Subject: Liquid autosamplers for our gas chromatographs

Good morning,

I look after the instruments of a group of public water laboratories. Our analysts inject by hand and we want to run trays overnight. We are preparing a tender for an XYZ liquid autosampler, 400 a year, for the gas chromatographs we own.

It bolts to M5 threads in the instrument's top: a rear pair 220 mm apart, and two more 134.5 mm right of that pair's middle, 32 and 216 mm ahead of it. The inlet lies 172 mm right and 248 mm ahead. Its septum stands 15 to 50 mm above the surface, takes up to 3 N to pierce, and its cap reaches 200 °C. The needle must go in at least 40 mm. Further stations may follow, up to 180 mm either side of the middle.

Our trays hold 15 by 7 vials at 13 mm pitch. With vials they measure 198 by 95 mm, 42 mm high, and weigh 1 kg. Two 4 mm pins locate them, 138 mm apart, 9 mm behind the front edge; the front row is 8 mm behind it. Staff must be able to lift a tray straight up. Two wash vials, 22.5 to 23 mm across and 50 mm high, are needed too.

The syringe is our standard 10 µl one: 60 mm scale, 6.6 mm barrel, fixed steel needle 0.47 by 51 mm. Dose in steps of 0.01 µl or finer, and empty a full syringe in 0.3 s. Crossing 360 mm may take 2 s.

There is room for 820 mm width, 480 mm height and 310 mm depth at rest. One person lifts it, so 11 kg at most. Supply is 24 V DC, 60 W.

Methods are set at the machine. A key there must stop all motion, a break in that key's lead likewise, and nothing may restart by itself. The needle must not drop when power fails.

Our own technicians do the upkeep: a syringe change with one hex key, and spares that fit any machine without rework.

Regards,
Instrument manager

---

**A needle that buckles under its own job**

I start at the needle, because it is the weakest thing in the machine. With a 0.15 mm bore its second moment is π/64 × (0.47⁴ − 0.15⁴) = 0.0024 mm⁴. Held only at the barrel, with 51 mm free, it buckles at π²EI/4L² = 0.43 N. The septum asks for 3 N, so the tip must be guided until it enters.

I hang a foot on two 3 mm rods around the needle's tip. Springs press it on the vial or inlet cap and the needle passes through it. When the tip meets the septum, 47.8 mm lies between the barrel and the guide, and the buckling load becomes 20.2EI/L² = 4.0 N. That is 1.3 times the need: enough on paper, not generous. The foot slides 49 mm and bares 46 mm of needle. On the way out it strips the vial off.

Two guides sit in the foot. The lower one is stainless and takes the cap's push. The upper one is PTFE, which bears 260 °C and the solvents, and lies loose in the lower one's cup so that it comes out for cleaning.

At the top of its travel the tip stands 71 mm above the mounting surface. The lowest septum is at 15 mm and needs 40 mm of needle, so the tip goes 25 mm below the surface: 96 mm of travel. I give Z 110 mm.

**The tray comes to the needle**

A full gantry would carry the beam fore and aft over a fixed tray. That moves about 6.0 kg by my estimate, needs both ends of a 614 mm beam guided in step, and makes every injection depend on a second axis. The inlet has one fixed position, so I fix the beam and put wash vials and inlet on the needle's line. Only the tray moves fore and aft, about 1.7 kg loaded.

Seven rows at 13 mm need 78 mm. I give the tray 120 mm, because then its rear edge stands 21 mm ahead of the head and it lifts straight up. Fully forward, the load's middle hangs 80 mm ahead of the front support. That support is a 623 ball bearing under a lip on each cheek. Behind it, a long ball bush on an 8 mm rod at each side holds the carriage down. The right rod guides. The left one floats by 0.4 mm in its seats until it is locked, so the two cannot fight each other.

**Keeping the head upright**

The head runs on two 10 mm rods, 56 mm apart. Septum and foot springs push up with about 8 N, 52.5 mm ahead of the rods, which gives a couple of 7.5 N on them. Rods held only at their ends, 480 mm apart, would bend 0.17 mm each in opposite directions. That tilts the head by 0.006 rad and moves the needle 0.7 mm at the septum. So I screw the rods to ribs in the beam every 100 mm and use open ball bushes. The upper rod lies in a vee. The lower lies on a flat and is tightened while the carriage is slid along, so it settles to the carriage's own spacing.

Ribs, bellows tracks and a ribbon gutter all run the beam's full length, so one extrusion in 6063-T6 gives them together: 246 m a year. Its length follows from the reach. At 200 mm the carriage's nose is 224 mm out, and 35 pleats fold into the next 67 mm. The terminal adds 117 mm at the right end, leaning back 20 degrees, which makes 737 mm.

**Four motors**

All four are steppers that count from optical home sensors. I take half the holding torque as the peak.

- X: 0.42 N m on a 20-tooth pulley (radius 6.37 mm) gives 33 N, and I count on 26 N steady. Some 3.1 kg reaching 250 mm/s in 0.1 s takes 8 N.
- Y: 0.26 N m on 16 teeth gives 25 N. Tray and carriage need about 2 N to reach 120 mm/s in 0.1 s.
- Z: 0.55 N m on 20 teeth gives 43 N, 26 N steady. At the bottom it works against 4.4 N of surplus counterbalance, 4.8 N of foot springs and 3 N of septum: 12.2 N.
- Plunger: a belt of 40 mm a turn would step 0.2 mm, or 0.033 µl, which is too coarse. A screw of 10 mm lead steps 0.05 mm, or 0.0083 µl. With 0.06 N m and an efficiency of 0.65 it pushes 12 N.

An extension spring carries the syringe carriage: 5.2 N at the top and 11.4 N at the bottom, against 7 N of weight. Without power, and with the foot free, only the difference is left to hold, 1.8 N downward at the top and 4.4 N upward at the bottom.

I don't leave that to the motor's detent torque: if it gave way, the carriage would sink 32 mm to its balance point. The Z motor is therefore bought with a brake on its rear end, 38 mm across and 30 mm long, which closes whenever the motors' supply is cut. At most it has to hold 12.2 N at a radius of 6.37 mm, which is 0.08 N m; I ask for 0.2 N m.

**Holding and changing the syringe**

An acetal block takes the barrel's flange in a slot, an acetal bar steadies its lower end, and a latch presses the barrel through a foam pad. The plunger's button is clamped by an M4 set screw. At 0.3 N m that screw pushes with 0.3/(0.2 × 0.004) = 375 N, and an acetal thread would creep under it. Thread and socket therefore lie in one aluminium clamp, fixed to the acetal slider. To change a syringe, slacken that screw, raise the slider, turn the latch and tip the barrel out through the window.

**Making 400 a year**

Moulds would serve 400 shots a year, so structural blocks are milled from 6061-T6 and sliding parts from acetal. Covers and walls are laser-cut sheet, folded where needed: stainless for the head's front cover, 5052 aluminium for the rest. The mounting plate is 3 mm steel. The terminal's case is a second extrusion. Dowels line up the bush blocks, the head and the syringe blade. The right side member has one dowel in a round hole of the plate and one in a slot pointing at it, because two round holes would not accept the scatter in their distance. Motors, belts, rods, bushes, bellows, sensors and display are bought.

**Leads that move**

A 15-way ribbon arcs from the head to a clamp in the middle of the beam. With the head at the right end it has to pass round the Z brake, which takes about 355 mm; I give it 385 mm. Inside the head an 8-way flat cable rolls in an arch behind the Z block. The terminal's ribbon lies clipped in the beam's gutter, with a loop in the case that lets the panel be drawn out with its plug on.

The tray bay is built first and set on the plate, then side plates and housing front, then the beam with its carriage. The head closes around the finished syringe carriage. Terminal, rear panel with controller, covers and ribbon clamp come last. For service the bellows' outer ends slide aside and bare motor screws, pulley and idler.

**Against the brief**

- Volume: met; only the two extrusions need dies.
- Mounting: met, slots on all four threads with 3 mm adjustment fore and aft. Inlet's place: met, the needle's line lies 248 mm ahead of the rear pair, and 172 mm is within its 200 mm of reach.
- Needle depth: met, 46 mm, at septum heights from 15 to 50 mm.
- Piercing at 3 N: to be tested, since the needle's margin is only 1.3.
- 200 °C cap: to be tested. The guides bear it, but the acetal barrel guide comes within 6 mm of the warm foot at 40 mm of needle depth, and touches it at 46 mm.
- Reach: met for the needle, 200 mm each side. On the left the wash holder fills the space from 124 to 179 mm, so a low station there would have to take its place. Where the wash vials would then go stays open; I have to ask you for the stations' places and heights.
- Tray size, pins, 1 kg and lifting out: met. The tray has 198.7 mm between its guide screws and passes 3 mm under the housing; the pins stand 138 mm apart. Fully forward, even all 1.7 kg at 80 mm would load the two bushes with 17 × 80/72 = 19 N, and each is rated 431 N.
- Wash vials: met. Their tops stand at 59 mm, 9 mm under the needle guide and 5 mm under the head cover's lower edge. That edge passes about 11 mm ahead of the needle. With the holder flush with the side members the tops would be level with it, and only caps narrower than 22 mm would clear it, while the brief's measure up to 23 mm. So the holder sits 5 mm lower than the members' tops, which leaves 8 mm of room beneath it.
- Dose step: met, 0.0083 µl.
- Emptying in 0.3 s: 60 mm at 250 mm/s takes 0.24 s plus ramps; to be tested.
- Crossing 360 mm: met, about 1.5 s.
- Size: met, 737 by 431 by 279 mm. Mass: met by estimate, 10.1 kg with some 0.3 kg for the Z brake, which leaves 0.9 kg; a complete machine is still to be weighed.
- 24 V, 60 W: the inlet is laid out for 2.5 A; the draw with several motors running and the Z brake held open is to be tested.
- Methods set at the machine: to be tested. Eight keys and a two-line display are there for it; the controller's software is still to be written.
- Stop: while a motor runs, the clear key or an open terminal ribbon trips a latch that cuts the motors' supply until restart and homing; to be tested. There is no separate stop button.
- Needle on power failure: met for holding, since the Z brake gives 0.2 N m where 0.08 N m is needed; the needle also stays put after a stop. How far a moving needle runs on while the brake closes is to be tested.
- One-key syringe change: met. Spares: the main joints are dowelled, but the syringe's two holders are placed by screws alone; interchange to be tested, and unless they line up unaided they need dowels too.

Two more weaknesses are unsolved. Without encoders, a lost step shows only at the next homing, so the software must home before each sample and flag a wrong count, or encoders must be added. The covers are not sealed, and the bellows have 0.5 mm of play at each edge in their tracks; which spills and vapours must be kept out is a question for your laboratories.

design.py (build123d, millimetres) builds the pieces and their assembly, and ends with product, the parts list, where each made piece names the folder of its shop programs. Its other words: bodies: what moves as one, the first standing still; joins: how the copies of a body hold; joints: a tree, each at 0 in the pose drawn; after: joints that move first; holds_by: the pair that keeps a setting, or hand, or load; stops: copies that meet at the end of a range; couples: gears, screws, belts and cables; springs: their two ends; cables: drawn only; order: each copy with the way it comes from, and how far; show: about six seconds of the product at work; slings: cloth or cord fast to two bodies; carries: the load of its use; yearly: how many are made in a year; spec: the ratings, loads, sizes and flows of such a product; turn: leaves its place by turning; drives: what moves each axis; tools: tool points with their payload; unit: two parts of one bought reducer or screw. Part 1 of 4:

FILE: design.py
"""Syringe autosampler for a gas chromatograph: head along a beam (X), tray fore and aft (Y), syringe (Z) and plunger (P)."""
import math
from functools import cache

from build123d import *


# Sizes are stations: x from the beam's middle (in the head: from the needle), y from the beam's lips to the rear,
# z from the bench. A pair is a span. Each piece is drawn around its own origin, the station named ..._AT.
LEFT, RIGHT, FRONT, BACK, DOWN, UP = (-1, 0, 0), (1, 0, 0), (0, -1, 0), (0, 1, 0), (0, 0, -1), (0, 0, 1)
SIDES = (-1, 1)

# Fasteners and sheet
CLEAR = {2.5: 2.9, 3: 3.4, 4: 4.5, 5: 5.5}  # clearance holes
SINK = {3: 6.8, 4: 9}  # countersinks for ISO 10642
SPOT, SPOT_DEPTH = {3: 6}, 3.2  # counterbore for ISO 4762
WASHER_T = {3: 0.5, 4: 0.8, 5: 1}
CLINCH_HOLE = 4.2
LEAD_HOLE, SENSOR_PLUG_HOLE, PLUG_HOLE = 7, 12, 14  # for bare cores; for JST XH plugs of three and four ways
LEAD_IN, PIN_PRESS, DOWEL_D, STOP_PIN_D, STOP_PIN_PRESS = 0.4, 0.03, 3, 2.5, 0.02
SHEET, PLATE = 1.5, 3  # covers; frame plates. Both are bent to an inner radius of one thickness

# Guides and drives
ROD_D, ROD_L, ROD_GRIND = 8, 213, 0.01  # Y and Z rods; h6 comes off the rod
BUSH_D, BUSH_L, LONG_BUSH_L = 15, 24, 45  # LM8UU and LM8LUU
X_ROD_D, X_BUSH_D, X_BUSH_L, X_BUSH_GAP, X_BUSH_DIMPLE = 10, 19, 29, 6.8, 1.5  # LM10UU-OP, open
RING_BORE, RING_D, RING_T = 7.5, 14, 3  # rubber buffer on a rod
PITCH, BELT_W, BELT_BACK, BELT_LAND, BELT_TOOTH = 2, 6, 0.38, 0.25, 0.75  # GT2 belt
BIG_TEETH, SMALL_TEETH = 20, 16
BIG_R, SMALL_R = BIG_TEETH * PITCH / math.tau, SMALL_TEETH * PITCH / math.tau
HUB_L, FLANGE_T, TEETH_W, IDLER_W = 6, 1, 7, 9
KEY_L, KEY_W, KEY_H, KEY_SCREW, KEY_SCREWS, KEY_BELT = 18, 12, 7.8, 4.5, 5, 8.5  # heights from the belt's pitch line
LEDGE = 0.45  # from the pitch line to the face behind the belt
NEMA17, NEMA17_SCREWS, NEMA11, NEMA11_SCREWS, PILOT_D = 42.3, 31, 28, 23, 22
FLAG_L, FLAG_W, FLAG_T, FLAG_FOOT, FLAG_SCREW = 19, 6, 0.8, 8, 4.5
SENSOR_SCREWS, SENSOR_BASE, SENSOR_H, SENSOR_BEAM, FLAG_REACH = 9, 1.5, 11, 7, 15

# Base
DECK = 3
BASE_X, BASE_BACK = 124, 212
OUTER_X = BASE_X + PLATE
MOUNT_X, MOUNT_FRONT, MOUNT_BACK = 143, -15, 231
MOUNT_SLOTS = [(134.5, 6), (134.5, 190), (-110, 222), (110, 222)]  # M5, 3 mm fore and aft, outside the covers
MOUNT_WINDOWS = [((-90, 90), (0, 55)), ((-50, 40), (115, 195))]
EARTH_SCREWS = [(s * 62, 88) for s in SIDES]
MEMBER_X, MEMBER_FRONT, MEMBER_TOP = 105.5, -34, 43
REBATE_X, REBATE_Z = 109.5, 39.5
CHANNEL_X, CHANNEL_Y, CHANNEL_TOP, CHANNEL_R = 122, (0, 192), 36, 3.5
Y_ROD_X, Y_ROD_Z, Y_ROD_FRONT = 113, 12.5, -10
Y_ROD_LOCKS, Y_ROD_FLOAT = (-5, 198), 0.4  # the right rod guides; the left one floats in its seats until it is locked
MEMBER_SCREWS, MEMBER_PINS = [(120.5, -9), (120.5, 202)], [(109, -11), (120.5, 208.5)]
PIN_SLOT_L, PIN_SLOT_W = 4, DOWEL_D + 0.05  # the rear dowel places the right member; the front one squares it, in a slot of the mounting plate
PIN_SLOT_ANGLE = Vector(RIGHT).get_angle(Vector(MEMBER_PINS[1]) - Vector(MEMBER_PINS[0]))  # the slot points at the rear dowel
SIDE_SCREWS = [(8, 39.5), (100, 39.5), (202, 39.5), (202, 24)]
DRIVE_COVER_SCREWS = [(s * 113, z) for s in SIDES for z in (24, 36)]
OIL_HOLE = (-116, 69, MEMBER_TOP)  # over the left rod, shut by a screw
MEMBER_AT = (MEMBER_X, 0, DECK)
WASH_X, WASH_BACK, WASH_Z, WASH_FLOOR, WASH_GAP = -179, -11, (8, 38), 1, 0.2  # so low that the head's cover clears the vials
WASH_POCKETS, WASH_Y, WASH_D, WASH_LEAD_IN = (-165, -139.5), -25.2, 23.6, 0.5  # for 10 ml headspace vials, 22.5 to 23 across and 50 high with their caps
WASH_EAR_T, WASH_EAR_BACK, WASH_EAR_TOP, WASH_SCREWS = 4, 1, 37, [(-4, 20), (-4, 31)]
DRAIN_D, DRAIN_Z = 2, 12.5
LINER_Z, LINER_T, LINER_ARC = (23, 37), 1, 120  # foam: it keeps the vial to the pocket's open front, under the needle
NEEDLE_Y = -26
WASH_AT = (-BASE_X, NEEDLE_Y, WASH_Z[0])

# Tray carriage; it takes a tray of 15 x 7 vials 12 x 32 on two pins
Y_TRAVEL = 120
FLOOR_X, FLOOR_BACK, FLOOR_Z = 101, 62, (6, 14)
FLOOR_SCREWS, FLOOR_MID = (-22, 14, 50), sum(FLOOR_Z) / 2
TRAY_PINS, PIN_D, PIN_L, PIN_DEPTH = [(s * 69, -25) for s in SIDES], 4, 10, 6
CHEEK_X, CHEEK_BACK, CHEEK_LOW, CHEEK_RAMP, LIP_X, LIP_Z = 104.5, 166, 3.8, (108, 120), 109, 40
TRAY_GUIDES = [(55, 17.5), (55, 33.5)]  # screw heads in the cheeks lead the tray's rear corners
BLOCK_Y, BLOCK_W, BLOCK_H = (123.5, 188.5), 17, 17.4
BLOCK_HOLES = [(y, Y_ROD_Z + s * 6) for s in SIDES for y in (126.5, 133, 139.5)]
BLOCK_PINS, BLOCK_SCREWS = [BLOCK_HOLES[0], BLOCK_HOLES[-1]], BLOCK_HOLES[1:-1]
ROLLER_D, ROLLER_W, ROLLER_CORE, ROLLER_X = 10, 4, 5.2, MEMBER_X + 0.2  # a ball bearing 623 under each lip carries the tray's front
ROLLER, ROLLER_FLOOR = (NEEDLE_Y, LIP_Z - ROLLER_D / 2), ROLLER_X + ROLLER_W + WASHER_T[3]
Y_PULLEY, Y_IDLER, Y_KEY, Y_BELT_Z = 176, 16, 156, 28.5
Y_KEY_SCREWS = [(Y_KEY + s * KEY_SCREWS, Y_BELT_Z - SMALL_R + KEY_SCREW) for s in SIDES]
Y_MOTOR_X, Y_MOTOR_L = 92.5, 34
BRACKET_T, BRACKET_W, BRACKET_TOP, BRACKET_FOOT = 2, 66, 50, 17
BRACKET_SCREWS = [(Y_MOTOR_X - 11, Y_PULLEY + s * 26) for s in SIDES]
Y_SENSOR = (-85, FLOOR_BACK + FLAG_REACH)
FLOOR_AT, CHEEK_AT = (0, 0, FLOOR_Z[0]), (FLOOR_X, 0, FLOOR_Z[0])
BLOCK_AT, BRACKET_AT = (Y_ROD_X, BLOCK_Y[1], Y_ROD_Z), (Y_MOTOR_X, Y_PULLEY, DECK)

# Beam
BEAM_X, END_T = 307, 3
BEAM_Y, BEAM_Z = (12, 43), (101, 203)
BEAM_MID = sum(BEAM_Z) / 2
LIPS_Z, OPENING_Z, TRACK_Z, RIM_T = (117, 190), (122.5, 185), (120, 187), 1.5
ROOM_Y, ROOM_Z, GUTTER_Y, GUTTER_Z = (15, 38), (108, 196), (20, 35), (105, 199)
END_SCREWS = [(y, z) for y in (16.5, 38.5) for z in GUTTER_Z]
X_ROD_Y, X_RODS = sum(ROOM_Y) / 2, (BEAM_MID - 28, BEAM_MID + 28)
X_ROD_L, X_ROD_SCREWS, X_ROD_THREAD = 480, (-200, -100, 0, 100, 200), 5.5
X_ROD_PINS = [((X_ROD_L - DOWEL_D) / 2, z) for z in X_RODS]  # each stops and clocks a rod by the slot in its end
X_RIB_W, X_RIB_VEE, X_RIB_WAY, X_RIB_GAP = 5.5, 140, 8, 14  # the rods lie on ribs
X_REACH, X_PULLEY, X_BELT_Y, X_MOTOR_L = 200, 270, 31.5, 40
BEAM_SCREWS = [(s * 97, z) for s in SIDES for z in (116, 188)]
CARRIAGE_X, CARRIAGE_Y, CARRIAGE_Z, RIBBON_ROOM = 35, (15.5, 37.5), (111, 193), 5
NOSE_X, NOSE_Z, BELT_WAY_TOP = 24, (123.5, 184), 160.5
X_BUSH_SCREWS = [(s * (CARRIAGE_X - X_BUSH_L / 2), X_ROD_Y) for s in SIDES]  # from above and below, into the bushes' fixing holes
X_KEY_SCREWS = [(s * KEY_SCREWS, BEAM_MID - BIG_R + KEY_SCREW) for s in SIDES]
HEAD_SCREWS, HEAD_PINS = [(-20, 177), (20, 177), (20, 141)], [(0, 166), (0, 141)]  # a key reaches the screws past blade and foot rods
BUFFER_D, BUFFER_H = 10, 10
X_BUFFERS = [(s * (X_REACH + CARRIAGE_X + BUFFER_D / 2 + 0.5), 137) for s in SIDES]
X_SENSOR = (-X_REACH - CARRIAGE_X - FLAG_REACH, 169)
X_SENSOR_WAY = (X_SENSOR[0] - 16, X_SENSOR[1])
PLEATS, BELLOWS_Y, BELLOWS_T, BELLOWS_PLAY = 35, (2, 11.5), 0.5, 0.5
LEFT_FRAME_W, RIGHT_FRAME_W, FRAME_T, FRAME_GAP = 3, 15, 10, 0.5  # the bellows' outer ends
LEFT_FRAME_SCREW, RIGHT_FRAME_SCREW = (RIM_T + FRAME_T / 2, sum(TRACK_Z) / 2), (BEAM_X - 5, X_RODS[0] + 0.5)
RIBBON_OUT_X, RIBBON_IN_X, RIBBON_IN_Z = 267, 50, 107  # the terminal's ribbon leaves below, and enters the housing behind without rising from the gutter
RIBBON_Y, RIBBON_WAY, RIBBON_SLOT, STRAND = 27.5, 11, 7, 1.27
GUTTER_CLIPS, GUTTER_CLIP, GUTTER_CLIP_T = (72, 128, 184, 240), (10, 14.5), 0.4  # they keep it down, out of the carriage's way
CLAMP_X, CLAMP_BACK, CLAMP_H, CLAMP_ROOM, CLAMP_WAY, CLAMP_TURN_X = 25, 50, 5, 3, 10, -13.5
CLAMP_SCREWS = [(0, RIBBON_Y + s * 12) for s in SIDES]
CLAMP_PAD, SLOT_PAD = (19, 8), (11, 4)  # foam grips each ribbon where it comes out
BEAM_AT, END_AT, CLAMP_AT = (0, BEAM_Y[1], BEAM_MID), (BEAM_X, X_ROD_Y, BEAM_MID), (0, RIBBON_Y, BEAM_Z[1])
CARRIAGE_AT, FRAME_AT = (0, X_ROD_Y, BEAM_MID), (BEAM_X, *LEFT_FRAME_SCREW)

# Electronics housing
HOUSING_BACK, HOUSING_FLOOR, LOW_TOP = 96, 59, 52
INNER_X = BASE_X - 0.2
POST_Y = BEAM_Y[1] + SHEET
POST_X, POST_Z, REAR_POST_X, REAR_POST_Z = 90, (104, 198), 103, (64, 198)  # the side plates' flanges
GROMMET = (70, BEAM_MID)
SPARE_THREADS = [(-2, 52), (15, 52), (15, 84)]  # in the left side plate, for accessories
CHASSIS_R = 4  # the dark panel's lower corners
REAR_SCREWS = [(s * 110, z) for s in SIDES for z in (75, 186)]
SILL_X, SILL_TOP, SILL_SCREWS = 100, 74, [(s * 80, 68) for s in SIDES]
TOP_FLANGE = 15
FLOOR_WAY = (85, 80)
TONGUE_X, TONGUE_Z, TONGUE_WAY = 98, 13, (89, 44)  # the way is open to the side: the panel comes off the leads
LID_X, LID_FRONT, LID_BACK = 128, 38, 98
LID_SCREWS = [(-102, 52), (102, 52), (0, 88.5)]
VENT_L, VENT_W, VENT_PITCH, VENTS, VENT_ROWS, FLOOR_VENT = 30, 3, 10, 13, (128, 170), (-10, 69)
PORT_Z, SUPPLY_X, SWITCH_X, PORTS_X = 87, -70, -38, (2, 44)
SUPPLY_HOLE, SWITCH_CUT, DSUB_H = 16.2, (19.2, 13), 11
DE9, DA15 = (19.3, 25, 30.8), (27.6, 33.3, 39.2)  # D-subminiature: body, screws, flange
BOARD_T, CONTROLLER, CONTROLLER_Z, STANDOFF_L = 1.6, (180, 90), 149, 10
CONTROLLER_SCREWS = [(x, s * 41) for x in (-85, -25, 25, 85) for s in SIDES]
CONTROLLER_Y = HOUSING_BACK + SHEET - STANDOFF_L
SOCKETS = {"head": (0, 35), "X motor": (83, 5), "X sensor": (-83, 5), "Y motor": (71, -37), "Y sensor": (56, -37),
           "terminal": (55, -22), "remote": (38, -37), "serial": (2, -37), "supply": (-68, -36)}
SIDE_AT, CHASSIS_AT = (BASE_X, 0, DECK), (0, BEAM_Y[1], HOUSING_FLOOR)
REAR_AT, LID_AT, DRIVE_COVER_AT = (0, HOUSING_BACK, LOW_TOP), (0, HOUSING_BACK, BEAM_Z[1]), (0, BASE_BACK, LOW_TOP)

# Head
HEAD_X = -168
HEAD_W, HEAD_Y, HEAD_Z, HEAD_STEP = 28, (-38, 62), (64, 431), 211
COVER_T, COVER_RETURN, COVER_BEVEL, COVER_SCREWS = 1, -19, 8, [(-25, 100), (-25, 340)]
WINDOW_X, WINDOW_Z, WINDOW_R = 18, (75.5, 230.5), 10
LABEL, LABEL_Z, LABEL_T = (49, 24), 403, 0.5
SKIN_X = HEAD_W - COVER_T
WALL_X = SKIN_X - PLATE
WALL_Y, WALL_Z = (-35, HEAD_Y[1] - SHEET), (HEAD_Z[0] + COVER_BEVEL, HEAD_Z[1] - 2)
SPINE_Y, SPINE_SCREWS, SPINE_TOP_SCREWS = (-7, -1), (100, 150, 198), (-17, 17)
SPINE_MID = sum(SPINE_Y) / 2
SHELF_TOP, CAP_LOW, Z_SEAT = 221, 420, 7.1
SHELF_MID, CAP_MID = (HEAD_STEP + SHELF_TOP) / 2, (CAP_LOW + WALL_Z[1]) / 2
WALL_SCREWS = [(22, SHELF_MID), (48, SHELF_MID), (-10, CAP_MID), (48, CAP_MID)]
BACK_SCREWS = [(s * 19, z) for s in SIDES for z in (SHELF_MID, CAP_MID)]
Z_TRAVEL, Z_ROD_X, Z_RODS = 110, -9, (6, 38)
Z_MOTOR, Z_MOTOR_L, NEMA23, NEMA23_SCREWS, NEMA23_PILOT, NEMA23_FLANGE = (18, 241), 39, 56.4, 47.14, 38.1, 5
Z_BRAKE_D, Z_BRAKE_L = 38, 30  # on the Z motor's rear end; it closes without power
Z_MOTOR_SCREWS = [(Z_MOTOR[0] + a * NEMA23_SCREWS / 2, Z_MOTOR[1] + b * NEMA23_SCREWS / 2) for a in SIDES for b in SIDES]
Z_BELT_X, Z_IDLER, Z_KEY = 10, 407, 371
HANGER_Y, HANGER_Z, HANGER_SCREWS = (10, 26), (399, CAP_LOW - 1), [(19, 13.5), (19, 22.5)]
HEAD_PLUG, LEAD_WAY, Z_SENSOR, Z_HOME = (10, 277), (38, 276), (33.5, 394), 1  # the flag breaks the beam so far under the top
JACK_AF, JACK_H, JACK_STUD, JACK_THREAD, PLUG_EAR_T = 5, 5, 5, 4.5, 1.5  # the posts hold the socket to the wall, and take the plug's screws
P_CLIP, P_CLIP_T, P_CLIP_REACH = (-3, 345), 1.6, 7
SPINE_AT, SHELF_AT, CAP_AT = (0, SPINE_Y[1], HEAD_STEP), (0, 0, HEAD_STEP), (0, 0, CAP_LOW)
WALL_AT, COVER_AT, HEAD_BACK_AT = (WALL_X, 0, HEAD_STEP), (0, HEAD_Y[0], HEAD_Z[0]), (0, WALL_Y[1], HEAD_STEP)
HANGER_AT = (Z_BELT_X + IDLER_W / 2, Z_MOTOR[0], Z_IDLER)

# Syringe carriage
Z_BLOCK_X, Z_BLOCK_Y, Z_BLOCK_Z = (-19.5, Z_BELT_X - KEY_BELT), (-8, 48), (335, 416)
ARM_BACK, ARM_TOP, RIB_T = 3, 361, 4
Z_KEY_SCREWS = [(Z_MOTOR[0] + BIG_R - KEY_SCREW, Z_KEY + s * KEY_SCREWS) for s in SIDES]
BLADE_X, BLADE_Y, BLADE_TOP, TONGUE_W = 14.5, (-14, Z_BLOCK_Y[0]), 363, 9
BLADE_MID = sum(BLADE_Y) / 2
BLADE_SCREWS, BLADE_PINS = [(8, z) for z in (340, 348, 356)], [(-9.5, 339), (2, 356)]  # the pins set the needle parallel to the rods
Z_BUSH_PINS = [(y, z) for y in Z_RODS for z in (Z_BLOCK_Z[0] + BUSH_L + STOP_PIN_D / 2, Z_BLOCK_Z[1] - BUSH_L - STOP_PIN_D / 2)]  # the bushes seat on them
SPRING_X, SPRING_Z, SPRING_D, SPRING_WIRE = (BLADE_X + WALL_X) / 2, (214, 415), 7, 0.7  # counterbalance
HOOK_POST_D, HOOK_POST_L, HOOK_POST_HEX, HOOK_POST_STUD, HOOK_GROOVE = 5, 8, (5.5, 3), 6, (3, 2)
FLEX_WAYS, FLEX_STRAND, FLEX_GRIP, FLEX_Y, FLEX_ARCH_Z = 8, 1, 0.9, 54, 375  # the flat cable rolls in an arch behind the Z block
FLEX_PLATE_Y, FLEX_SCREW_Y, FLEX_LUG_X, FLEX_LUG_TOP = (43, 59), 46, -13.5, 363
FLEX_GUIDE_Z, FLEX_CLAMP_Z, FLEX_CLAMP_T = (349, Z_BLOCK_Z[1]), (244, 258), 2.5
FLEX_GUIDE_SCREWS, FLEX_CLAMP_SCREWS = [[(FLEX_SCREW_Y, zs[0] + up) for up in (3.5, 10.5)] for zs in (FLEX_GUIDE_Z, FLEX_CLAMP_Z)]
LEAD_CLIPS, LEAD_CLIP, LEAD_CLIP_BORE = (300, 350), (10, 5.6, 4), 2  # on the blade's edge
FACE_Y, BAR_X = -35.5, 20.5
GUIDE_Z, HOLDER_Z, LUG_X, LUG_LOW, LUG_BEVEL = (127.5, 135.5), (199, 209), 12, 190, 3
BAR_SCREWS = [(s * 9, sum(z) / 2) for z in (GUIDE_Z, HOLDER_Z) for s in SIDES]
REST_SCREW, LATCH, LATCH_HUB, LATCH_DISC, LATCH_DISC_T, LATCH_W = (0, 183), (-9, 159), 10, 16, 2, 8
LATCH_PAD_D, LATCH_PAD_T, LATCH_GAP, LATCH_TURN, LATCH_STOP_R = 6, 1.5, 1, 90, 4.5
SHOULDER_D, SHOULDER_L, SHOULDER_HEAD, SHOULDER_STUD = 4, 16, (7, 3), 5
LATCH_SPRING_D, LATCH_SPRING_WIRE, LATCH_SPRING_L = 6.5, 0.8, 9
LATCH_STOP, LATCH_SEAT_Y = (LATCH[0], LATCH[1] - LATCH_STOP_R), BLADE_Y[0] - SHOULDER_L + LATCH_SPRING_L
BARREL_D, BARREL_Z, FLANGE_D, FLANGE_H = 6.6, (122, 195.3), 13, 2  # 10 microlitre syringe with a scale 60 long
BARREL_NOTCH, FLANGE_SLOT = BARREL_D + 0.1, (FLANGE_D + 0.5, FLANGE_H + 1)  # the flange rises 0.75 as the barrel tips out about the needle's tip
DETENT_Y, DETENT_D, DETENT_L, DETENT_BALL, DETENT_STROKE, DETENT_OUT = -21, 4, 9, 2.5, 0.8, 0.5  # a ball plunger holds the flange down with 6 N
NEEDLE_D, NEEDLE_L, BORE_D, STEM_D, STEM_LOW, BUTTON_D, BUTTON_Z = 0.47, 51, 0.5, 1.6, 199, 5.9, (211, 216)
P_TRAVEL, P_SCREW_Y, P_SCREW_D, P_SCREW_L, P_LEAD = 60, -22.5, 5, 88, 10
NUT_D, NUT_L, NUT_FLANGE, NUT_SCREWS = 8, 12, (20, 2), [(s * 7.2, P_SCREW_Y) for s in SIDES]
THIN_ROD_D, THIN_BORE, P_RODS, P_SEAT, SLEEVE_D, SLEEVE_BORE = 3, 3.1, [(s * 8.5, -30) for s in SIDES], 5, 5, 2.8
SLIDER_X, SLIDER_BACK, TIP_Z, TIP_BACK, EAR_X, EAR_Z, NUT_Z, NUT_BACK = 5, -26.5, (209.5, 217.5), -21.5, 12, (234, 244), (282, 296), -16.5
SKIRT_LOW, SKIRT_BACK, SKIRT_SLIT, SOCKET_D, SOCKET_MOUTH, BUTTON_MID = 204, -30.5, (2.2, 3), BUTTON_D + 0.2, 7.8, sum(BUTTON_Z) / 2
LAP_Y, LAP_TOP, LAP_SCREW, LAP_PIN = (-28.5, -25.5), 229.5, (0, 220.5), (0, 226)  # the button clamp is screwed and dowelled to the slider's back
BRIDGE_Z, BRIDGE_LIP, BRIDGE_FRONT, BRIDGE_SCREWS = (360, 371.5), 368, -36.5, [(s * 5, 363.5) for s in SIDES]
P_MOTOR_L = 32
P_MOTOR_SCREWS = [(a * NEMA11_SCREWS / 2, P_SCREW_Y + b * NEMA11_SCREWS / 2) for b in SIDES for a in SIDES]
FOOT_RODS, FOOT_Z, FOOT_BACK, FOOT_ROD_L = [(s * 16.5, -31) for s in SIDES], (69, 76), -18.5, 300
FOOT_TRAVEL = 49  # it bares 46 mm of the needle
FOOT_BOSS_X, FOOT_BOSS_TOP, FOOT_SCREW_Z, FOOT_WELL = 13, GUIDE_Z[0] - FOOT_TRAVEL, 73.5, BARREL_D + 0.6
GUIDE_SEAT, GUIDE_PLAY, LOWER_D, LOWER_H, LOWER_FLOOR, LOWER_CUP = 12, 0.04, 14, 1, 1.5, 9  # needle guides: the upper one lies in the lower one's cup
UPPER_D, UPPER_H = LOWER_CUP - 0.1, 2
LOWER_SPIGOT, GUIDE_GROOVE, GUIDE_SCREW_Z = LOWER_FLOOR + UPPER_H, (GUIDE_SEAT - 1, 1.6), 2  # a set screw's dog stands in the spigot's groove
GUIDE_SCREW_L, DOG_D, DOG_L = 4, 1.5, 0.8
UPPER_BORE, UPPER_CONE, UPPER_ANGLE, LOWER_BORE, LOWER_CONE, LOWER_BEVEL = 1, 5.5, 120, 0.8, 3, 0.7
COLLAR_W, COLLAR_H, COLLAR_Y = 6.5, 7, (-5, 5)
VANE_T, VANE_BACK, VANE_Z = 1.2, -18.4, (213, HOLDER_Z[1] + COLLAR_H)  # on the button clamp and on the right collar
FOOT_SPRING_D, FOOT_SPRING_WIRE, FOOT_SPRING_Z = 4.5, 0.35, (HOLDER_Z[1] + COLLAR_H, BRIDGE_Z[0])
HEAD_BOARD_X, HEAD_BOARD_H, HEAD_BOARD_Z, HEAD_BOARD_GAP, HEAD_BOARD_SCREWS = (-18, 21), 68, 245, 1, [(7, -16), (7, 20)]
HEAD_SOCKETS = {"flex": (-14, 10), "P motor": (-14, 26)}
VANE_SENSOR, VANE_GAP, VANE_FLOOR, VANE_SHUT = (5.5, 4, 4), 3, 1.2, 1  # a vane clears its slotted sensor's beam when it has risen so far
HEAD_SENSORS = {name: (x, VANE_Z[0] + VANE_SHUT - HEAD_BOARD_Z) for name, x in (("P_HOME", 0), ("FOOT", FOOT_RODS[1][0]))}
Z_BLOCK_AT, BLADE_AT = (Z_ROD_X, Z_RODS[0], Z_BLOCK_Z[0]), (0, BLADE_Y[1], GUIDE_Z[0])
GUIDE_AT, HOLDER_AT = (0, NEEDLE_Y, GUIDE_Z[0]), (0, NEEDLE_Y, HOLDER_Z[0])
BUTTON_CLAMP_AT, SLIDER_AT = [(0, NEEDLE_Y, z) for z in TIP_Z]
FLEX_GUIDE_AT, FLEX_CLAMP_AT = (Z_BLOCK_X[0], *FLEX_GUIDE_SCREWS[0]), (WALL_X, *FLEX_CLAMP_SCREWS[0])
BRIDGE_AT, FOOT_AT, LATCH_AT = (0, P_SCREW_Y, BRIDGE_Z[1]), (0, NEEDLE_Y, FOOT_Z[0]), (LATCH[0], BLADE_Y[0] - LATCH_DISC_T, LATCH[1])

# Terminal: x across, y up its face, z out of it
TERMINAL_X, TERMINAL_H, TERMINAL_D, TERMINAL_WALL, TERMINAL_LEAN = 55.5, 50, 44, 2, 20
TERMINAL = Location((BEAM_X + END_T + PLATE + TERMINAL_X, -31, 162.7), (90 - TERMINAL_LEAN, 0, 0))
BEZEL_H, BEZEL_T, OVERLAY_T, PANEL_T, PANEL_H, SLOT_W = 46.5, 1.2, 0.5, 2, 47.8, 2.8
PANEL_Z = -BEZEL_T - OVERLAY_T
PANEL_POST_L, DISPLAY_GAP, KEY_TOP = 16, 4, -0.4  # the display rides on the keypad board
KEYPAD_Z = PANEL_Z - PANEL_POST_L
TERMINAL_SCREWS, TERMINAL_BOSS = [(-45.5, -19), (-45.5, -39.5), (45.5, -27), (45.5, -39.5)], 7
TERMINAL_MOUNT = [(28, -27), (22, -38), (8, -35)]
TERMINAL_WAY = (-12, -29)
LOOP_TOP, LOOP_R = 34, 5.5  # the ribbon's service loop behind the keypad board
DISPLAY_Y, DISPLAY_WINDOW, DISPLAY_CUT = 27, (59, 14), (65, 17)
DISPLAY_SCREWS = [(a * 37.5, DISPLAY_Y + b * 15.5) for a in SIDES for b in SIDES]
DISPLAY_HEADER, HEADER_PINS, HEADER_PITCH = (-12.95, DISPLAY_Y + 15.5), 16, 2.54
KEY_SIZE, KEY_R, KEY_T, KEY_HIGH, LAMP_AT, LAMP_D = 17, 2, 4, KEY_TOP - KEYPAD_Z, (-6.1, 6.1), 3
KEYS = [(x, y) for x in (-32.75, -12.25, 12.25, 32.75) for y in (0, -20.5)]
LAMPS = [(x + LAMP_AT[0], y + LAMP_AT[1]) for x, y in KEYS[:4]]
KEYPAD_X, KEYPAD_Y, KEYPAD_SCREWS = 52.5, (-41, 46), [(s * 48.5, y) for s in SIDES for y in (39, 3, -33)]
KEYPAD_SOCKET, TRIMMER = (-12, -34), (-24, -10.25)
COUPLING = Location((325, 8, 80), (0, -12, 0))


# ---------------------------------------------------------------- features

def at(point, way=UP, across=None):
    """A place whose z points that way."""
    return Location(Plane(origin=point, z_dir=way, x_dir=across))


def own(origin):
    """The stations, as seen from a piece's origin."""
    return Pos(-Vector(origin))


def twin(station):
    return (-station[0], *station[1:])


def plan(z):
    """Sketch in x and y; it is extruded upward."""
    return Plane.XY.offset(z).location


def flank(x):
    """Sketch in y and z; it is extruded to the right."""
    return Plane.YZ.offset(x).location


def facade(y):
    """Sketch in x and z; it is extruded to the front."""
    return Plane.XZ.offset(-y).location


def about(half, middle=0):
    return (middle - half, middle + half)


def size(span):
    return abs(span[1] - span[0])


def pad(us, vs, radius=0, mode=Mode.ADD):
    """A rectangle in a sketch, from span to span."""
    with Locations((sum(us) / 2, sum(vs) / 2)):
        RectangleRounded(size(us), size(vs), radius, mode=mode) if radius else Rectangle(size(us), size(vs), mode=mode)


def slab(xs, ys, zs, mode=Mode.ADD):
    with Locations((sum(xs) / 2, sum(ys) / 2, sum(zs) / 2)):
        Box(size(xs), size(ys), size(zs), mode=mode)


def band(us, vs, thickness):
    """The section of sheet folded round a rectangle."""
    pad(us, vs, 2 * thickness)
    pad((us[0] + thickness, us[1] - thickness), (vs[0] + thickness, vs[1] - thickness), thickness, Mode.SUBTRACT)


def near(sketch, points):
    return [sketch.vertices().sort_by_distance((*p, 0))[0] for p in points]


def round_bar(d, zs, mode=Mode.ADD):
    with Locations((0, 0, sum(zs) / 2)):
        Cylinder(d / 2, size(zs), mode=mode)


def holes(face, points, d, depth, sink=None, spot=None):
    """Holes into the face that looks that way; sink: across a 90 degree countersink; spot: a counterbore's (d, depth)."""
    sunk = dict(align=(Align.CENTER, Align.CENTER, Align.MAX), mode=Mode.SUBTRACT)
    with Locations(*[at(p, face) for p in points]):
        Cylinder(d / 2, depth, **sunk)
        if sink:
            Cone(d / 2, sink / 2, (sink - d) / 2, **sunk)
        if spot:
            Cylinder(spot[0] / 2, spot[1], **sunk)


def seats(face, points, d, depth):
    """Reamed or bored holes with a lead-in."""
    holes(face, points, d, depth, sink=d + 2 * LEAD_IN)


def on_x(x, points):
    return [(x, y, z) for y, z in points]


def on_y(y, points):
    return [(x, y, z) for x, z in points]


def on_z(z, points):
    return [(x, y, z) for x, y in points]


def square(pitch, middle):
    return [(middle[0] + a * pitch / 2, middle[1] + b * pitch / 2) for a in SIDES for b in SIDES]


def pair(half, middle):
    return [(middle[0] + s * half, middle[1]) for s in SIDES]


def mirrored(piece):
    with BuildPart() as other:
        mirror(piece, about=Plane.YZ)
    return other.part


X_MOTOR_SCREWS, Y_MOTOR_SCREWS = square(NEMA17_SCREWS, (X_PULLEY, BEAM_MID)), square(NEMA17_SCREWS, (Y_PULLEY, Y_BELT_Z))
X_SENSOR_SCREWS = [(X_SENSOR[0], X_SENSOR[1] + s * SENSOR_SCREWS) for s in SIDES]
Y_SENSOR_SCREWS, Z_SENSOR_SCREWS = pair(SENSOR_SCREWS, Y_SENSOR), pair(SENSOR_SCREWS, Z_SENSOR)
X_FLAG_SCREW = (-CARRIAGE_X, ROOM_Y[1] - SENSOR_BEAM, X_SENSOR[1] - FLAG_SCREW)
Y_FLAG_SCREW = (Y_SENSOR[0] - FLAG_SCREW, FLOOR_BACK, DECK + SENSOR_BEAM)
Z_FLAG_SCREW = (Z_BLOCK_X[1], Z_SENSOR[0] - FLAG_SCREW, Z_SENSOR[1] + Z_HOME - FLAG_W / 2)
PORT_SCREWS = [p for x in PORTS_X for p in pair(DE9[1] / 2, (x, PORT_Z))]
PLUG_SCREWS = pair(DA15[1] / 2, HEAD_PLUG)
STANDOFFS = [(x, CONTROLLER_Z + z) for x, z in CONTROLLER_SCREWS]
BOARD_POSTS = [(x, HEAD_BOARD_Z + z) for x, z in HEAD_BOARD_SCREWS]
END_MOUNT = [tuple((TERMINAL * Pos(0, y, z)).position)[1:] for y, z in TERMINAL_MOUNT]


# ---------------------------------------------------------------- base

def make_mounting_plate():
    with BuildPart() as plate:
        with BuildSketch():
            pad((-OUTER_X, MOUNT_X), (MOUNT_FRONT, MOUNT_BACK), 2)
            for xs, ys in MOUNT_WINDOWS:
                pad(xs, ys, 8, Mode.SUBTRACT)
            with Locations(*MOUNT_SLOTS):
                SlotCenterToCenter(6, CLEAR[5], rotation=90, mode=Mode.SUBTRACT)
        extrude(amount=DECK)
        holes(DOWN, [(s * x, y, 0) for s in SIDES for x, y in MEMBER_SCREWS], CLEAR[4], DECK, sink=SINK[4])
        holes(DOWN, [(-Y_ROD_X, y, 0) for y in Y_ROD_LOCKS], CLEAR[4], DECK)  # to the left rod's locks
        seats(UP, on_z(DECK, MEMBER_PINS[1:]), DOWEL_D, DECK)
        with BuildSketch(), Locations(MEMBER_PINS[0]):
            SlotOverall(PIN_SLOT_L, PIN_SLOT_W, rotation=PIN_SLOT_ANGLE)
        extrude(amount=DECK, mode=Mode.SUBTRACT)
        chamfer(plate.edges(Select.LAST).group_by(Axis.Z)[-1], LEAD_IN)
        holes(UP, on_z(DECK, EARTH_SCREWS + BRACKET_SCREWS), 3, DECK)
        holes(UP, on_z(DECK, Y_SENSOR_SCREWS), 2.5, DECK)
    return plate.part


def side_member(rod_float):
    """A side of the bay. Its channel hides the rod, the bush block and the belt."""
    o, boss_x = own(MEMBER_AT), Y_ROD_X + IDLER_W / 2
    with BuildPart(o) as member:
        slab((MEMBER_X, BASE_X), (MEMBER_FRONT, BASE_BACK), (DECK, MEMBER_TOP))
        slab((MEMBER_X, REBATE_X), (MEMBER_FRONT, BASE_BACK), (REBATE_Z, MEMBER_TOP), Mode.SUBTRACT)
        with BuildSketch(o * flank(MEMBER_X)):
            pad(CHANNEL_Y, (DECK - 2 * CHANNEL_R, CHANNEL_TOP), CHANNEL_R)
        extrude(amount=boss_x - MEMBER_X, mode=Mode.SUBTRACT)
        with BuildSketch(o * flank(boss_x)) as deep:  # the idler's boss stays
            pad(CHANNEL_Y, (DECK - 2 * CHANNEL_R, CHANNEL_TOP))
            corner = (Y_IDLER + 6, Y_BELT_Z - 5)
            pad((CHANNEL_Y[0], corner[0]), (corner[1], CHANNEL_TOP), mode=Mode.SUBTRACT)
            fillet(near(deep, [corner, (CHANNEL_Y[0], corner[1]), (corner[0], CHANNEL_TOP), (CHANNEL_Y[1], CHANNEL_TOP)]), CHANNEL_R)
        extrude(amount=CHANNEL_X - boss_x, mode=Mode.SUBTRACT)
        with BuildSketch(o * flank(MEMBER_X)):  # the rod's seats
            with Locations((Y_ROD_FRONT + ROD_L / 2, Y_ROD_Z)):
                SlotCenterToCenter(ROD_L + 1, ROD_D)
        extrude(amount=Y_ROD_X + ROD_D / 2 + rod_float - MEMBER_X, mode=Mode.SUBTRACT)
        holes(LEFT, [(MEMBER_X, *ROLLER)], ROLLER_D + 1, ROLLER_FLOOR - MEMBER_X)
        seats(LEFT, [(ROLLER_FLOOR, *ROLLER)], DOWEL_D - PIN_PRESS, 8.5)
        holes(LEFT, [(boss_x, Y_IDLER, Y_BELT_Z)], 3, BASE_X - boss_x)
        holes(DOWN, [(Y_ROD_X, y, DECK) for y in Y_ROD_LOCKS], 4, Y_ROD_Z - DECK)
        holes(DOWN, on_z(DECK, MEMBER_SCREWS), 4, 12)
        holes(RIGHT, on_x(BASE_X, SIDE_SCREWS), 3, 9)
        holes(BACK, on_y(BASE_BACK, DRIVE_COVER_SCREWS[2:]), 3, 7)
    return member.part


def make_right_member():
    with BuildPart(own(MEMBER_AT)) as member:
        add(side_member(0).moved(Pos(MEMBER_AT)))
        seats(DOWN, on_z(DECK, MEMBER_PINS), DOWEL_D - PIN_PRESS, 6)
    return member.part


def make_left_member():
    with BuildPart(own(twin(MEMBER_AT))) as member:
        mirror(side_member(Y_ROD_FLOAT), about=Plane.YZ)
        holes(LEFT, on_x(-BASE_X, WASH_SCREWS), 3, 9)
        holes(UP, [OIL_HOLE], 3, MEMBER_TOP - CHANNEL_TOP)
    return member.part


def make_wash_holder():
    """Its ear lies on the side plate, and is screwed on from outside."""
    o, right, ear = own(WASH_AT), -BASE_X - WASH_GAP, -OUTER_X - WASH_EAR_T
    with BuildPart(o) as holder:
        with BuildSketch(o * plan(WASH_Z[0])) as outline:
            roots = [(-OUTER_X, WASH_BACK - 2), (ear, WASH_BACK)]
            Polygon((WASH_X, MEMBER_FRONT), (right, MEMBER_FRONT), (right, WASH_BACK - 5), roots[0], (-OUTER_X, WASH_EAR_BACK), (ear, WASH_EAR_BACK),
                    roots[1], (WASH_X, WASH_BACK), align=None)
            fillet(near(outline, roots), 4.1)
        extrude(amount=size(WASH_Z))
        slab((WASH_X, right), (WASH_BACK, WASH_EAR_BACK), (WASH_EAR_TOP, WASH_Z[1]), Mode.SUBTRACT)
        holes(UP, [(x, WASH_Y, WASH_Z[1]) for x in WASH_POCKETS], WASH_D, size(WASH_Z) - WASH_FLOOR, sink=WASH_D + 2 * WASH_LEAD_IN)
        holes(BACK, [(x, WASH_BACK, DRAIN_Z) for x in WASH_POCKETS], DRAIN_D, WASH_BACK - WASH_Y)
        holes(RIGHT, on_x(-OUTER_X, WASH_SCREWS), CLEAR[3], WASH_EAR_T)
    return holder.part


def make_tray_floor():
    with BuildPart(own(FLOOR_AT)) as floor:
        slab(about(FLOOR_X), (MEMBER_FRONT, FLOOR_BACK), FLOOR_Z)
        seats(UP, on_z(FLOOR_Z[1], TRAY_PINS), PIN_D - PIN_PRESS, size(FLOOR_Z))
        for s in SIDES:
            holes((s, 0, 0), [(s * FLOOR_X, y, FLOOR_MID) for y in FLOOR_SCREWS], 3, 9)
        holes(BACK, [Y_FLAG_SCREW], 2.5, 7)
    return floor.part


@cache
def make_right_cheek():
    """It carries the floor; its lip covers the gap to the side member, and runs on the roller there."""
    o = own(CHEEK_AT)
    with BuildPart(o) as cheek:
        with BuildSketch(o * flank(FLOOR_X)):
            Polygon((MEMBER_FRONT, FLOOR_Z[0]), (CHEEK_RAMP[0], FLOOR_Z[0]), (CHEEK_RAMP[1], CHEEK_LOW), (CHEEK_BACK, CHEEK_LOW),
                    (CHEEK_BACK, MEMBER_TOP), (MEMBER_FRONT, MEMBER_TOP), align=None)
        extrude(amount=CHEEK_X - FLOOR_X)
        slab((CHEEK_X, LIP_X), (MEMBER_FRONT, CHEEK_BACK), (LIP_Z, MEMBER_TOP))
        holes(RIGHT, [(CHEEK_X, y, FLOOR_MID) for y in FLOOR_SCREWS], CLEAR[3], CHEEK_X - FLOOR_X, sink=SINK[3])
        holes(RIGHT, on_x(CHEEK_X, BLOCK_SCREWS + Y_KEY_SCREWS), CLEAR[3], CHEEK_X - FLOOR_X)
        holes(RIGHT, on_x(CHEEK_X, TRAY_GUIDES), 3, CHEEK_X - FLOOR_X)
        seats(RIGHT, on_x(CHEEK_X, BLOCK_PINS), DOWEL_D, CHEEK_X - FLOOR_X)
    return cheek.part


def make_left_cheek():
    return mirrored(make_right_cheek())


@cache
def bush_block():
    with BuildPart(own(BLOCK_AT)) as block:
        slab(about(BLOCK_W / 2, Y_ROD_X), BLOCK_Y, about(BLOCK_H / 2, Y_ROD_Z))
        holes(BACK, [BLOCK_AT], ROD_D + 0.4, size(BLOCK_Y))
        seats(BACK, [BLOCK_AT], BUSH_D, LONG_BUSH_L + 0.5)
        holes(LEFT, on_x(CHEEK_X, BLOCK_SCREWS), 3, 6)
        seats(LEFT, on_x(CHEEK_X, BLOCK_PINS), DOWEL_D - PIN_PRESS, 6)
    return block.part


def make_right_bush_block():
    with BuildPart(own(BLOCK_AT)) as block:
        add(bush_block().moved(Pos(BLOCK_AT)))
        slab(about(BLOCK_W / 2, Y_ROD_X), about(KEY_L / 2, Y_KEY), (Y_ROD_Z + BLOCK_H / 2, Y_BELT_Z - SMALL_R - LEDGE))  # backs the belt
    return block.part


def make_left_bush_block():
    return mirrored(bush_block())


def make_motor_bracket():
    o = own(BRACKET_AT)
    with BuildPart(o) as bracket:
        with BuildSketch(o * facade(Y_PULLEY)):
            band((0, Y_MOTOR_X + BRACKET_T), (DECK, 2 * BRACKET_TOP), BRACKET_T)
            pad((Y_MOTOR_X - BRACKET_FOOT, BASE_X), (DECK, BRACKET_TOP), mode=Mode.INTERSECT)
        extrude(amount=BRACKET_W / 2, both=True)
        with BuildSketch(o * plan(DECK)):  # slots to tension the belt
            with Locations(*BRACKET_SCREWS):
                SlotCenterToCenter(4, CLEAR[3], rotation=90)
        extrude(amount=BRACKET_T, mode=Mode.SUBTRACT)
        holes(LEFT, [(Y_MOTOR_X, Y_PULLEY, Y_BELT_Z)], PILOT_D + 0.3, BRACKET_T)
        holes(LEFT, on_x(Y_MOTOR_X, Y_MOTOR_SCREWS), CLEAR[3], BRACKET_T)
    return bracket.part


def make_belt_key():
    """Its teeth lie in a GT2 belt's. x along the belt, y from the pitch line into the loop, z from the face that it is screwed to."""
    with BuildPart() as key:
        slab(about(KEY_L / 2), (BELT_LAND + 0.05, KEY_H), (0, KEY_W))
        with Locations((0, 0, KEY_W / 2)), GridLocations(PITCH, 1, KEY_L // PITCH, 1):
            Box(1.2, 2 * (BELT_LAND + BELT_TOOTH + 0.05), KEY_W, mode=Mode.SUBTRACT)
        holes(DOWN, on_z(0, pair(KEY_SCREWS, (0, KEY_SCREW))), 3, KEY_W)
    return key.part


def make_flag():
    """Breaks a home sensor's beam. Its origin is under its screw."""
    with BuildPart() as flag:
        with BuildSketch(Plane.XZ):
            edge = FLAG_SCREW + FLAG_T / 2
            band((-FLAG_L, edge), (0, 2 * FLAG_L), FLAG_T)
            pad((FLAG_SCREW - FLAG_FOOT, edge), (0, FLAG_L), mode=Mode.INTERSECT)
        extrude(amount=FLAG_W / 2, both=True)
        holes(DOWN, [(0, 0, 0)], CLEAR[2.5], FLAG_T)
    return flag.part


# ---------------------------------------------------------------- electronics housing

@cache
def make_right_side_plate():
    """It stands on the mounting plate, against the side member; the beam lies on its step and is screwed to its front flange."""
    o, bend = own(SIDE_AT), 2 * PLATE
    front, rear = POST_Y + bend, HOUSING_BACK - bend
    with BuildPart(o) as plate:
        with BuildSketch(o * flank(BASE_X)):
            Polygon((WASH_BACK, DECK), (BASE_BACK, DECK), (BASE_BACK, LOW_TOP), (HOUSING_BACK, LOW_TOP), (HOUSING_BACK, REAR_POST_Z[0] - PLATE),
                    (rear, REAR_POST_Z[0] - PLATE), (rear, BEAM_Z[1]), (front, BEAM_Z[1]), (front, BEAM_Z[0]), (BEAM_Y[0], BEAM_Z[0]),
                    (WASH_BACK, MEMBER_TOP), align=None)
        extrude(amount=PLATE)
        for x, ys, zs in ((POST_X, (POST_Y, front), POST_Z), (REAR_POST_X, (rear, HOUSING_BACK), REAR_POST_Z)):
            with BuildSketch(o * plan(zs[0])):
                band((0, OUTER_X), (POST_Y, HOUSING_BACK), PLATE)
                pad((x, OUTER_X), ys, mode=Mode.INTERSECT)
            extrude(amount=size(zs))
        holes(RIGHT, on_x(OUTER_X, SIDE_SCREWS), CLEAR[3], PLATE)
        holes(RIGHT, on_x(OUTER_X, [GROMMET]), PLUG_HOLE, PLATE)
        holes(FRONT, on_y(POST_Y, BEAM_SCREWS[2:]), CLEAR[4], PLATE)
        holes(BACK, on_y(HOUSING_BACK, REAR_SCREWS[2:]), 3, PLATE)
    return plate.part


def make_left_side_plate():
    with BuildPart(own(twin(SIDE_AT))) as plate:
        mirror(make_right_side_plate(), about=Plane.YZ)
        holes(LEFT, on_x(-OUTER_X, WASH_SCREWS), CLEAR[3], PLATE)
        holes(LEFT, on_x(-OUTER_X, SPARE_THREADS), 3, PLATE)
    return plate.part


def make_chassis():
    """Front and floor of the electronics housing: the dark panel over the bay."""
    o = own(CHASSIS_AT)
    with BuildPart(o) as chassis:
        with BuildSketch(o * flank(0)):
            band((BEAM_Y[1], HOUSING_BACK), (HOUSING_FLOOR, BEAM_Z[1]), SHEET)
            pad((BEAM_Y[1] + TOP_FLANGE, HOUSING_BACK), (SILL_TOP, BEAM_Z[1]), mode=Mode.SUBTRACT)
        extrude(amount=INNER_X, both=True)
        with BuildSketch(o * facade(HOUSING_BACK)) as front:
            pad(about(INNER_X), (HOUSING_FLOOR + 2 * SHEET, BEAM_Z[1]))
            fillet(near(front, pair(INNER_X, (0, HOUSING_FLOOR))), CHASSIS_R)
            pad(about(INNER_X - CHASSIS_R), (HOUSING_FLOOR, SILL_TOP))
        extrude(amount=HOUSING_BACK - BEAM_Y[1], mode=Mode.INTERSECT)
        for s in SIDES:
            slab((s * SILL_X, s * INNER_X), (HOUSING_BACK - 2 * SHEET, HOUSING_BACK), (HOUSING_FLOOR, SILL_TOP), Mode.SUBTRACT)
        slab(about(RIBBON_WAY, CLAMP_TURN_X), (BEAM_Y[1], CLAMP_BACK + 1), (BEAM_Z[1] - 6, BEAM_Z[1]), Mode.SUBTRACT)
        with BuildSketch(o * facade(POST_Y)):
            pad(about(RIBBON_WAY, RIBBON_IN_X), about(4, RIBBON_IN_Z), 3)
        extrude(amount=SHEET, mode=Mode.SUBTRACT)
        with BuildSketch(o * plan(HOUSING_FLOOR)):  # air inlet
            with Locations(FLOOR_VENT), GridLocations(VENT_PITCH, 1, VENTS, 1):
                SlotOverall(VENT_L, VENT_W, rotation=90)
        extrude(amount=SHEET, mode=Mode.SUBTRACT)
        holes(DOWN, on_z(HOUSING_FLOOR, [FLOOR_WAY]), PLUG_HOLE, SHEET)
        holes(FRONT, on_y(BEAM_Y[1], BEAM_SCREWS), CLEAR[4], SHEET)
        holes(UP, on_z(BEAM_Z[1], LID_SCREWS[:2]), CLINCH_HOLE, SHEET)
        holes(BACK, on_y(HOUSING_BACK, SILL_SCREWS), CLINCH_HOLE, SHEET)
    return chassis.part

def make_rear_panel():
    """It carries the controller and the sockets; its tongue is the back wall of the bay."""
    o, back, bend = own(REAR_AT), HOUSING_BACK + SHEET, BEAM_Z[1] - 2 * SHEET
    with BuildPart(o) as panel:
        with BuildSketch(o * facade(back)):
            pad(about(OUTER_X), (LOW_TOP + 0.2, bend))
            pad(about(TONGUE_X), (TONGUE_Z, LOW_TOP + 1))
            with Locations(TONGUE_WAY):
                Circle(PLUG_HOLE / 2, mode=Mode.SUBTRACT)
            pad((TONGUE_WAY[0], TONGUE_X), about(PLUG_HOLE / 2 - 2, TONGUE_WAY[1]), mode=Mode.SUBTRACT)
            with Locations(*[(0, z) for z in VENT_ROWS]), GridLocations(VENT_PITCH, 1, VENTS, 1):
                SlotOverall(VENT_L, VENT_W, rotation=90, mode=Mode.SUBTRACT)
            with Locations(*[(x, PORT_Z) for x in PORTS_X]):
                RectangleRounded(DE9[0] + 0.2, DSUB_H + 0.2, 2, mode=Mode.SUBTRACT)
            with Locations((SWITCH_X, PORT_Z)):
                Rectangle(*SWITCH_CUT, mode=Mode.SUBTRACT)
        extrude(amount=SHEET)
        with BuildSketch(o * flank(0)):
            band((0, back), (0, BEAM_Z[1]), SHEET)
            pad((back - TOP_FLANGE, back), (bend, BEAM_Z[1]), mode=Mode.INTERSECT)
        extrude(amount=INNER_X, both=True)
        holes(BACK, on_y(back, [(SUPPLY_X, PORT_Z)]), SUPPLY_HOLE, SHEET)
        holes(BACK, on_y(back, REAR_SCREWS + SILL_SCREWS), CLEAR[3], SHEET)
        holes(BACK, on_y(back, PORT_SCREWS), 3.2, SHEET)
        holes(BACK, on_y(back, STANDOFFS), CLINCH_HOLE, SHEET)
        holes(UP, on_z(BEAM_Z[1], LID_SCREWS[2:]), CLINCH_HOLE, SHEET)
    return panel.part


def make_lid():
    o = own(LID_AT)
    with BuildPart(o) as lid:
        with BuildSketch(o * plan(BEAM_Z[1])):
            pad(about(LID_X), (LID_FRONT, LID_BACK), 1.5)
            pad(about(CLAMP_X + 0.3), (0, CLAMP_BACK + 0.3), mode=Mode.SUBTRACT)
        extrude(amount=SHEET)
        holes(DOWN, on_z(BEAM_Z[1], LID_SCREWS), CLEAR[3], SHEET)
    return lid.part


def make_drive_cover():
    o = own(DRIVE_COVER_AT)
    with BuildPart(o) as cover:
        with BuildSketch(o * flank(0)):
            band((0, BASE_BACK + SHEET), (-LOW_TOP, LOW_TOP + 2 * SHEET), SHEET)
            pad((LID_BACK, BASE_BACK + SHEET), (DECK, LOW_TOP + 2 * SHEET), mode=Mode.INTERSECT)
        extrude(amount=OUTER_X, both=True)
        holes(FRONT, on_y(BASE_BACK, DRIVE_COVER_SCREWS), CLEAR[3], SHEET)
    return cover.part


def make_controller_board():
    with BuildPart() as board:
        with BuildSketch():
            RectangleRounded(*CONTROLLER, 2)
        extrude(amount=BOARD_T)
        holes(DOWN, on_z(0, CONTROLLER_SCREWS), 3.2, BOARD_T)
    return board.part


# ---------------------------------------------------------------- beam

def beam_section():
    """The upper rod lies in its rib's vee. The lower one lies on a flat, and is tightened while the carriage is slid along."""
    lean, (low, high) = math.radians(90 - X_RIB_VEE / 2), about(X_RIB_W / 2, X_RODS[1])
    root = X_ROD_Y + X_ROD_D / 2 / math.cos(lean)
    crest = root - X_RIB_W / 2 * math.tan(lean)
    with BuildSketch() as section:
        pad(BEAM_Y, BEAM_Z)
        pad((0, BEAM_Y[0]), LIPS_Z)
        pad((RIM_T, BEAM_Y[0]), TRACK_Z, mode=Mode.SUBTRACT)
        pad((0, ROOM_Y[0]), OPENING_Z, mode=Mode.SUBTRACT)
        pad(ROOM_Y, ROOM_Z, mode=Mode.SUBTRACT)
        pad(GUTTER_Y, GUTTER_Z, mode=Mode.SUBTRACT)
        pad((X_ROD_Y + X_ROD_D / 2, ROOM_Y[1]), about(X_RIB_W / 2, X_RODS[0]))
        Polygon((ROOM_Y[1], low), (ROOM_Y[1], high), (crest, high), (root, X_RODS[1]), (crest, low), align=None)
    return section.sketch


def make_beam():
    o = own(BEAM_AT)
    back, wall = BEAM_Y[1], BEAM_Y[1] - ROOM_Y[1]
    with BuildPart(o) as beam:
        with BuildSketch(o * flank(0)):
            add(beam_section())
        extrude(amount=BEAM_X, both=True)
        with BuildSketch(o * facade(back)):
            with Locations((X_PULLEY, BEAM_MID)):
                Circle(PILOT_D / 2 + 0.1)
            with Locations((-X_PULLEY, BEAM_MID)):  # the idler slides to tension the belt
                SlotCenterToCenter(10, CLEAR[5])
        extrude(amount=wall, mode=Mode.SUBTRACT)
        with BuildSketch(o * facade(back)):  # the ribbon's slot opens into the gutter
            with Locations((RIBBON_IN_X, RIBBON_IN_Z)):
                SlotOverall(2 * RIBBON_WAY, RIBBON_SLOT)
        extrude(amount=back - GUTTER_Y[1], mode=Mode.SUBTRACT)
        with BuildSketch(o * plan(BEAM_Z[0])):
            with Locations((RIBBON_OUT_X, sum(GUTTER_Y) / 2)):
                RectangleRounded(RIBBON_SLOT, size(GUTTER_Y) - 0.6, 1.6)
        extrude(amount=GUTTER_Z[0] - BEAM_Z[0], mode=Mode.SUBTRACT)
        with BuildSketch(o * facade(ROOM_Y[1])):  # the upper rib gives way to the home sensor
            pad(about(X_RIB_GAP / 2, X_SENSOR[0]), (X_SENSOR[1], OPENING_Z[1]), 4)
        extrude(amount=ROOM_Y[1] - X_ROD_Y, mode=Mode.SUBTRACT)
        holes(BACK, [(x, back, z) for z in X_RODS for x in X_ROD_SCREWS], CLEAR[3], back - X_ROD_Y, spot=(SPOT[3], SPOT_DEPTH))
        holes(BACK, on_y(back, BEAM_SCREWS + X_BUFFERS), 4, wall)
        holes(BACK, on_y(back, X_MOTOR_SCREWS), CLEAR[3], wall)
        holes(BACK, on_y(back, X_SENSOR_SCREWS), 2.5, wall)
        holes(BACK, on_y(back, [X_SENSOR_WAY]), SENSOR_PLUG_HOLE, wall)
        seats(BACK, on_y(back, X_ROD_PINS), DOWEL_D - PIN_PRESS, back - X_ROD_Y)
        holes(UP, on_z(BEAM_Z[1], CLAMP_SCREWS), 2.5, 6.4)
        for s in SIDES:
            holes((s, 0, 0), on_x(s * BEAM_X, END_SCREWS), 3, 10)
    return beam.part


@cache
def end_plate():
    o = own(END_AT)
    with BuildPart(o) as plate:
        with BuildSketch(o * flank(BEAM_X)):
            pad(BEAM_Y, BEAM_Z)
            pad((0, BEAM_Y[0]), LIPS_Z)
        extrude(amount=END_T)
        holes(RIGHT, on_x(BEAM_X + END_T, END_SCREWS), CLEAR[3], END_T, sink=SINK[3])
    return plate.part


def make_right_end_plate():
    with BuildPart(own(END_AT)) as plate:
        add(end_plate().moved(Pos(END_AT)))
        holes(RIGHT, on_x(BEAM_X + END_T, END_MOUNT), 3, END_T)
    return plate.part


def make_left_end_plate():
    with BuildPart(own(twin(END_AT))) as plate:
        mirror(end_plate(), about=Plane.YZ)
        holes(LEFT, on_x(-BEAM_X - END_T, [LEFT_FRAME_SCREW]), CLEAR[3], END_T, sink=SINK[3])
    return plate.part


def make_left_bellows_frame():
    """Unscrewed, it slides along the track with its bellows and bares the idler and the home sensor."""
    with BuildPart() as frame:
        slab((0, LEFT_FRAME_W), about(FRAME_T / 2), about(size(TRACK_Z) / 2 - BELLOWS_PLAY))
        holes(LEFT, [(0, 0, 0)], 3, LEFT_FRAME_W)
    return frame.part


def make_right_bellows_frame():
    """Its set screw bears on the lower rib and jams it behind the rims. Slackened, it slides aside and bares the motor's screws and the pulley."""
    with BuildPart(own(FRAME_AT)) as frame:
        slab((BEAM_X - FRAME_GAP - RIGHT_FRAME_W, BEAM_X - FRAME_GAP), (RIM_T, RIM_T + FRAME_T), (TRACK_Z[0] + BELLOWS_PLAY, TRACK_Z[1] - BELLOWS_PLAY))
        holes(FRONT, on_y(RIM_T, [RIGHT_FRAME_SCREW]), 4, FRAME_T)
    return frame.part
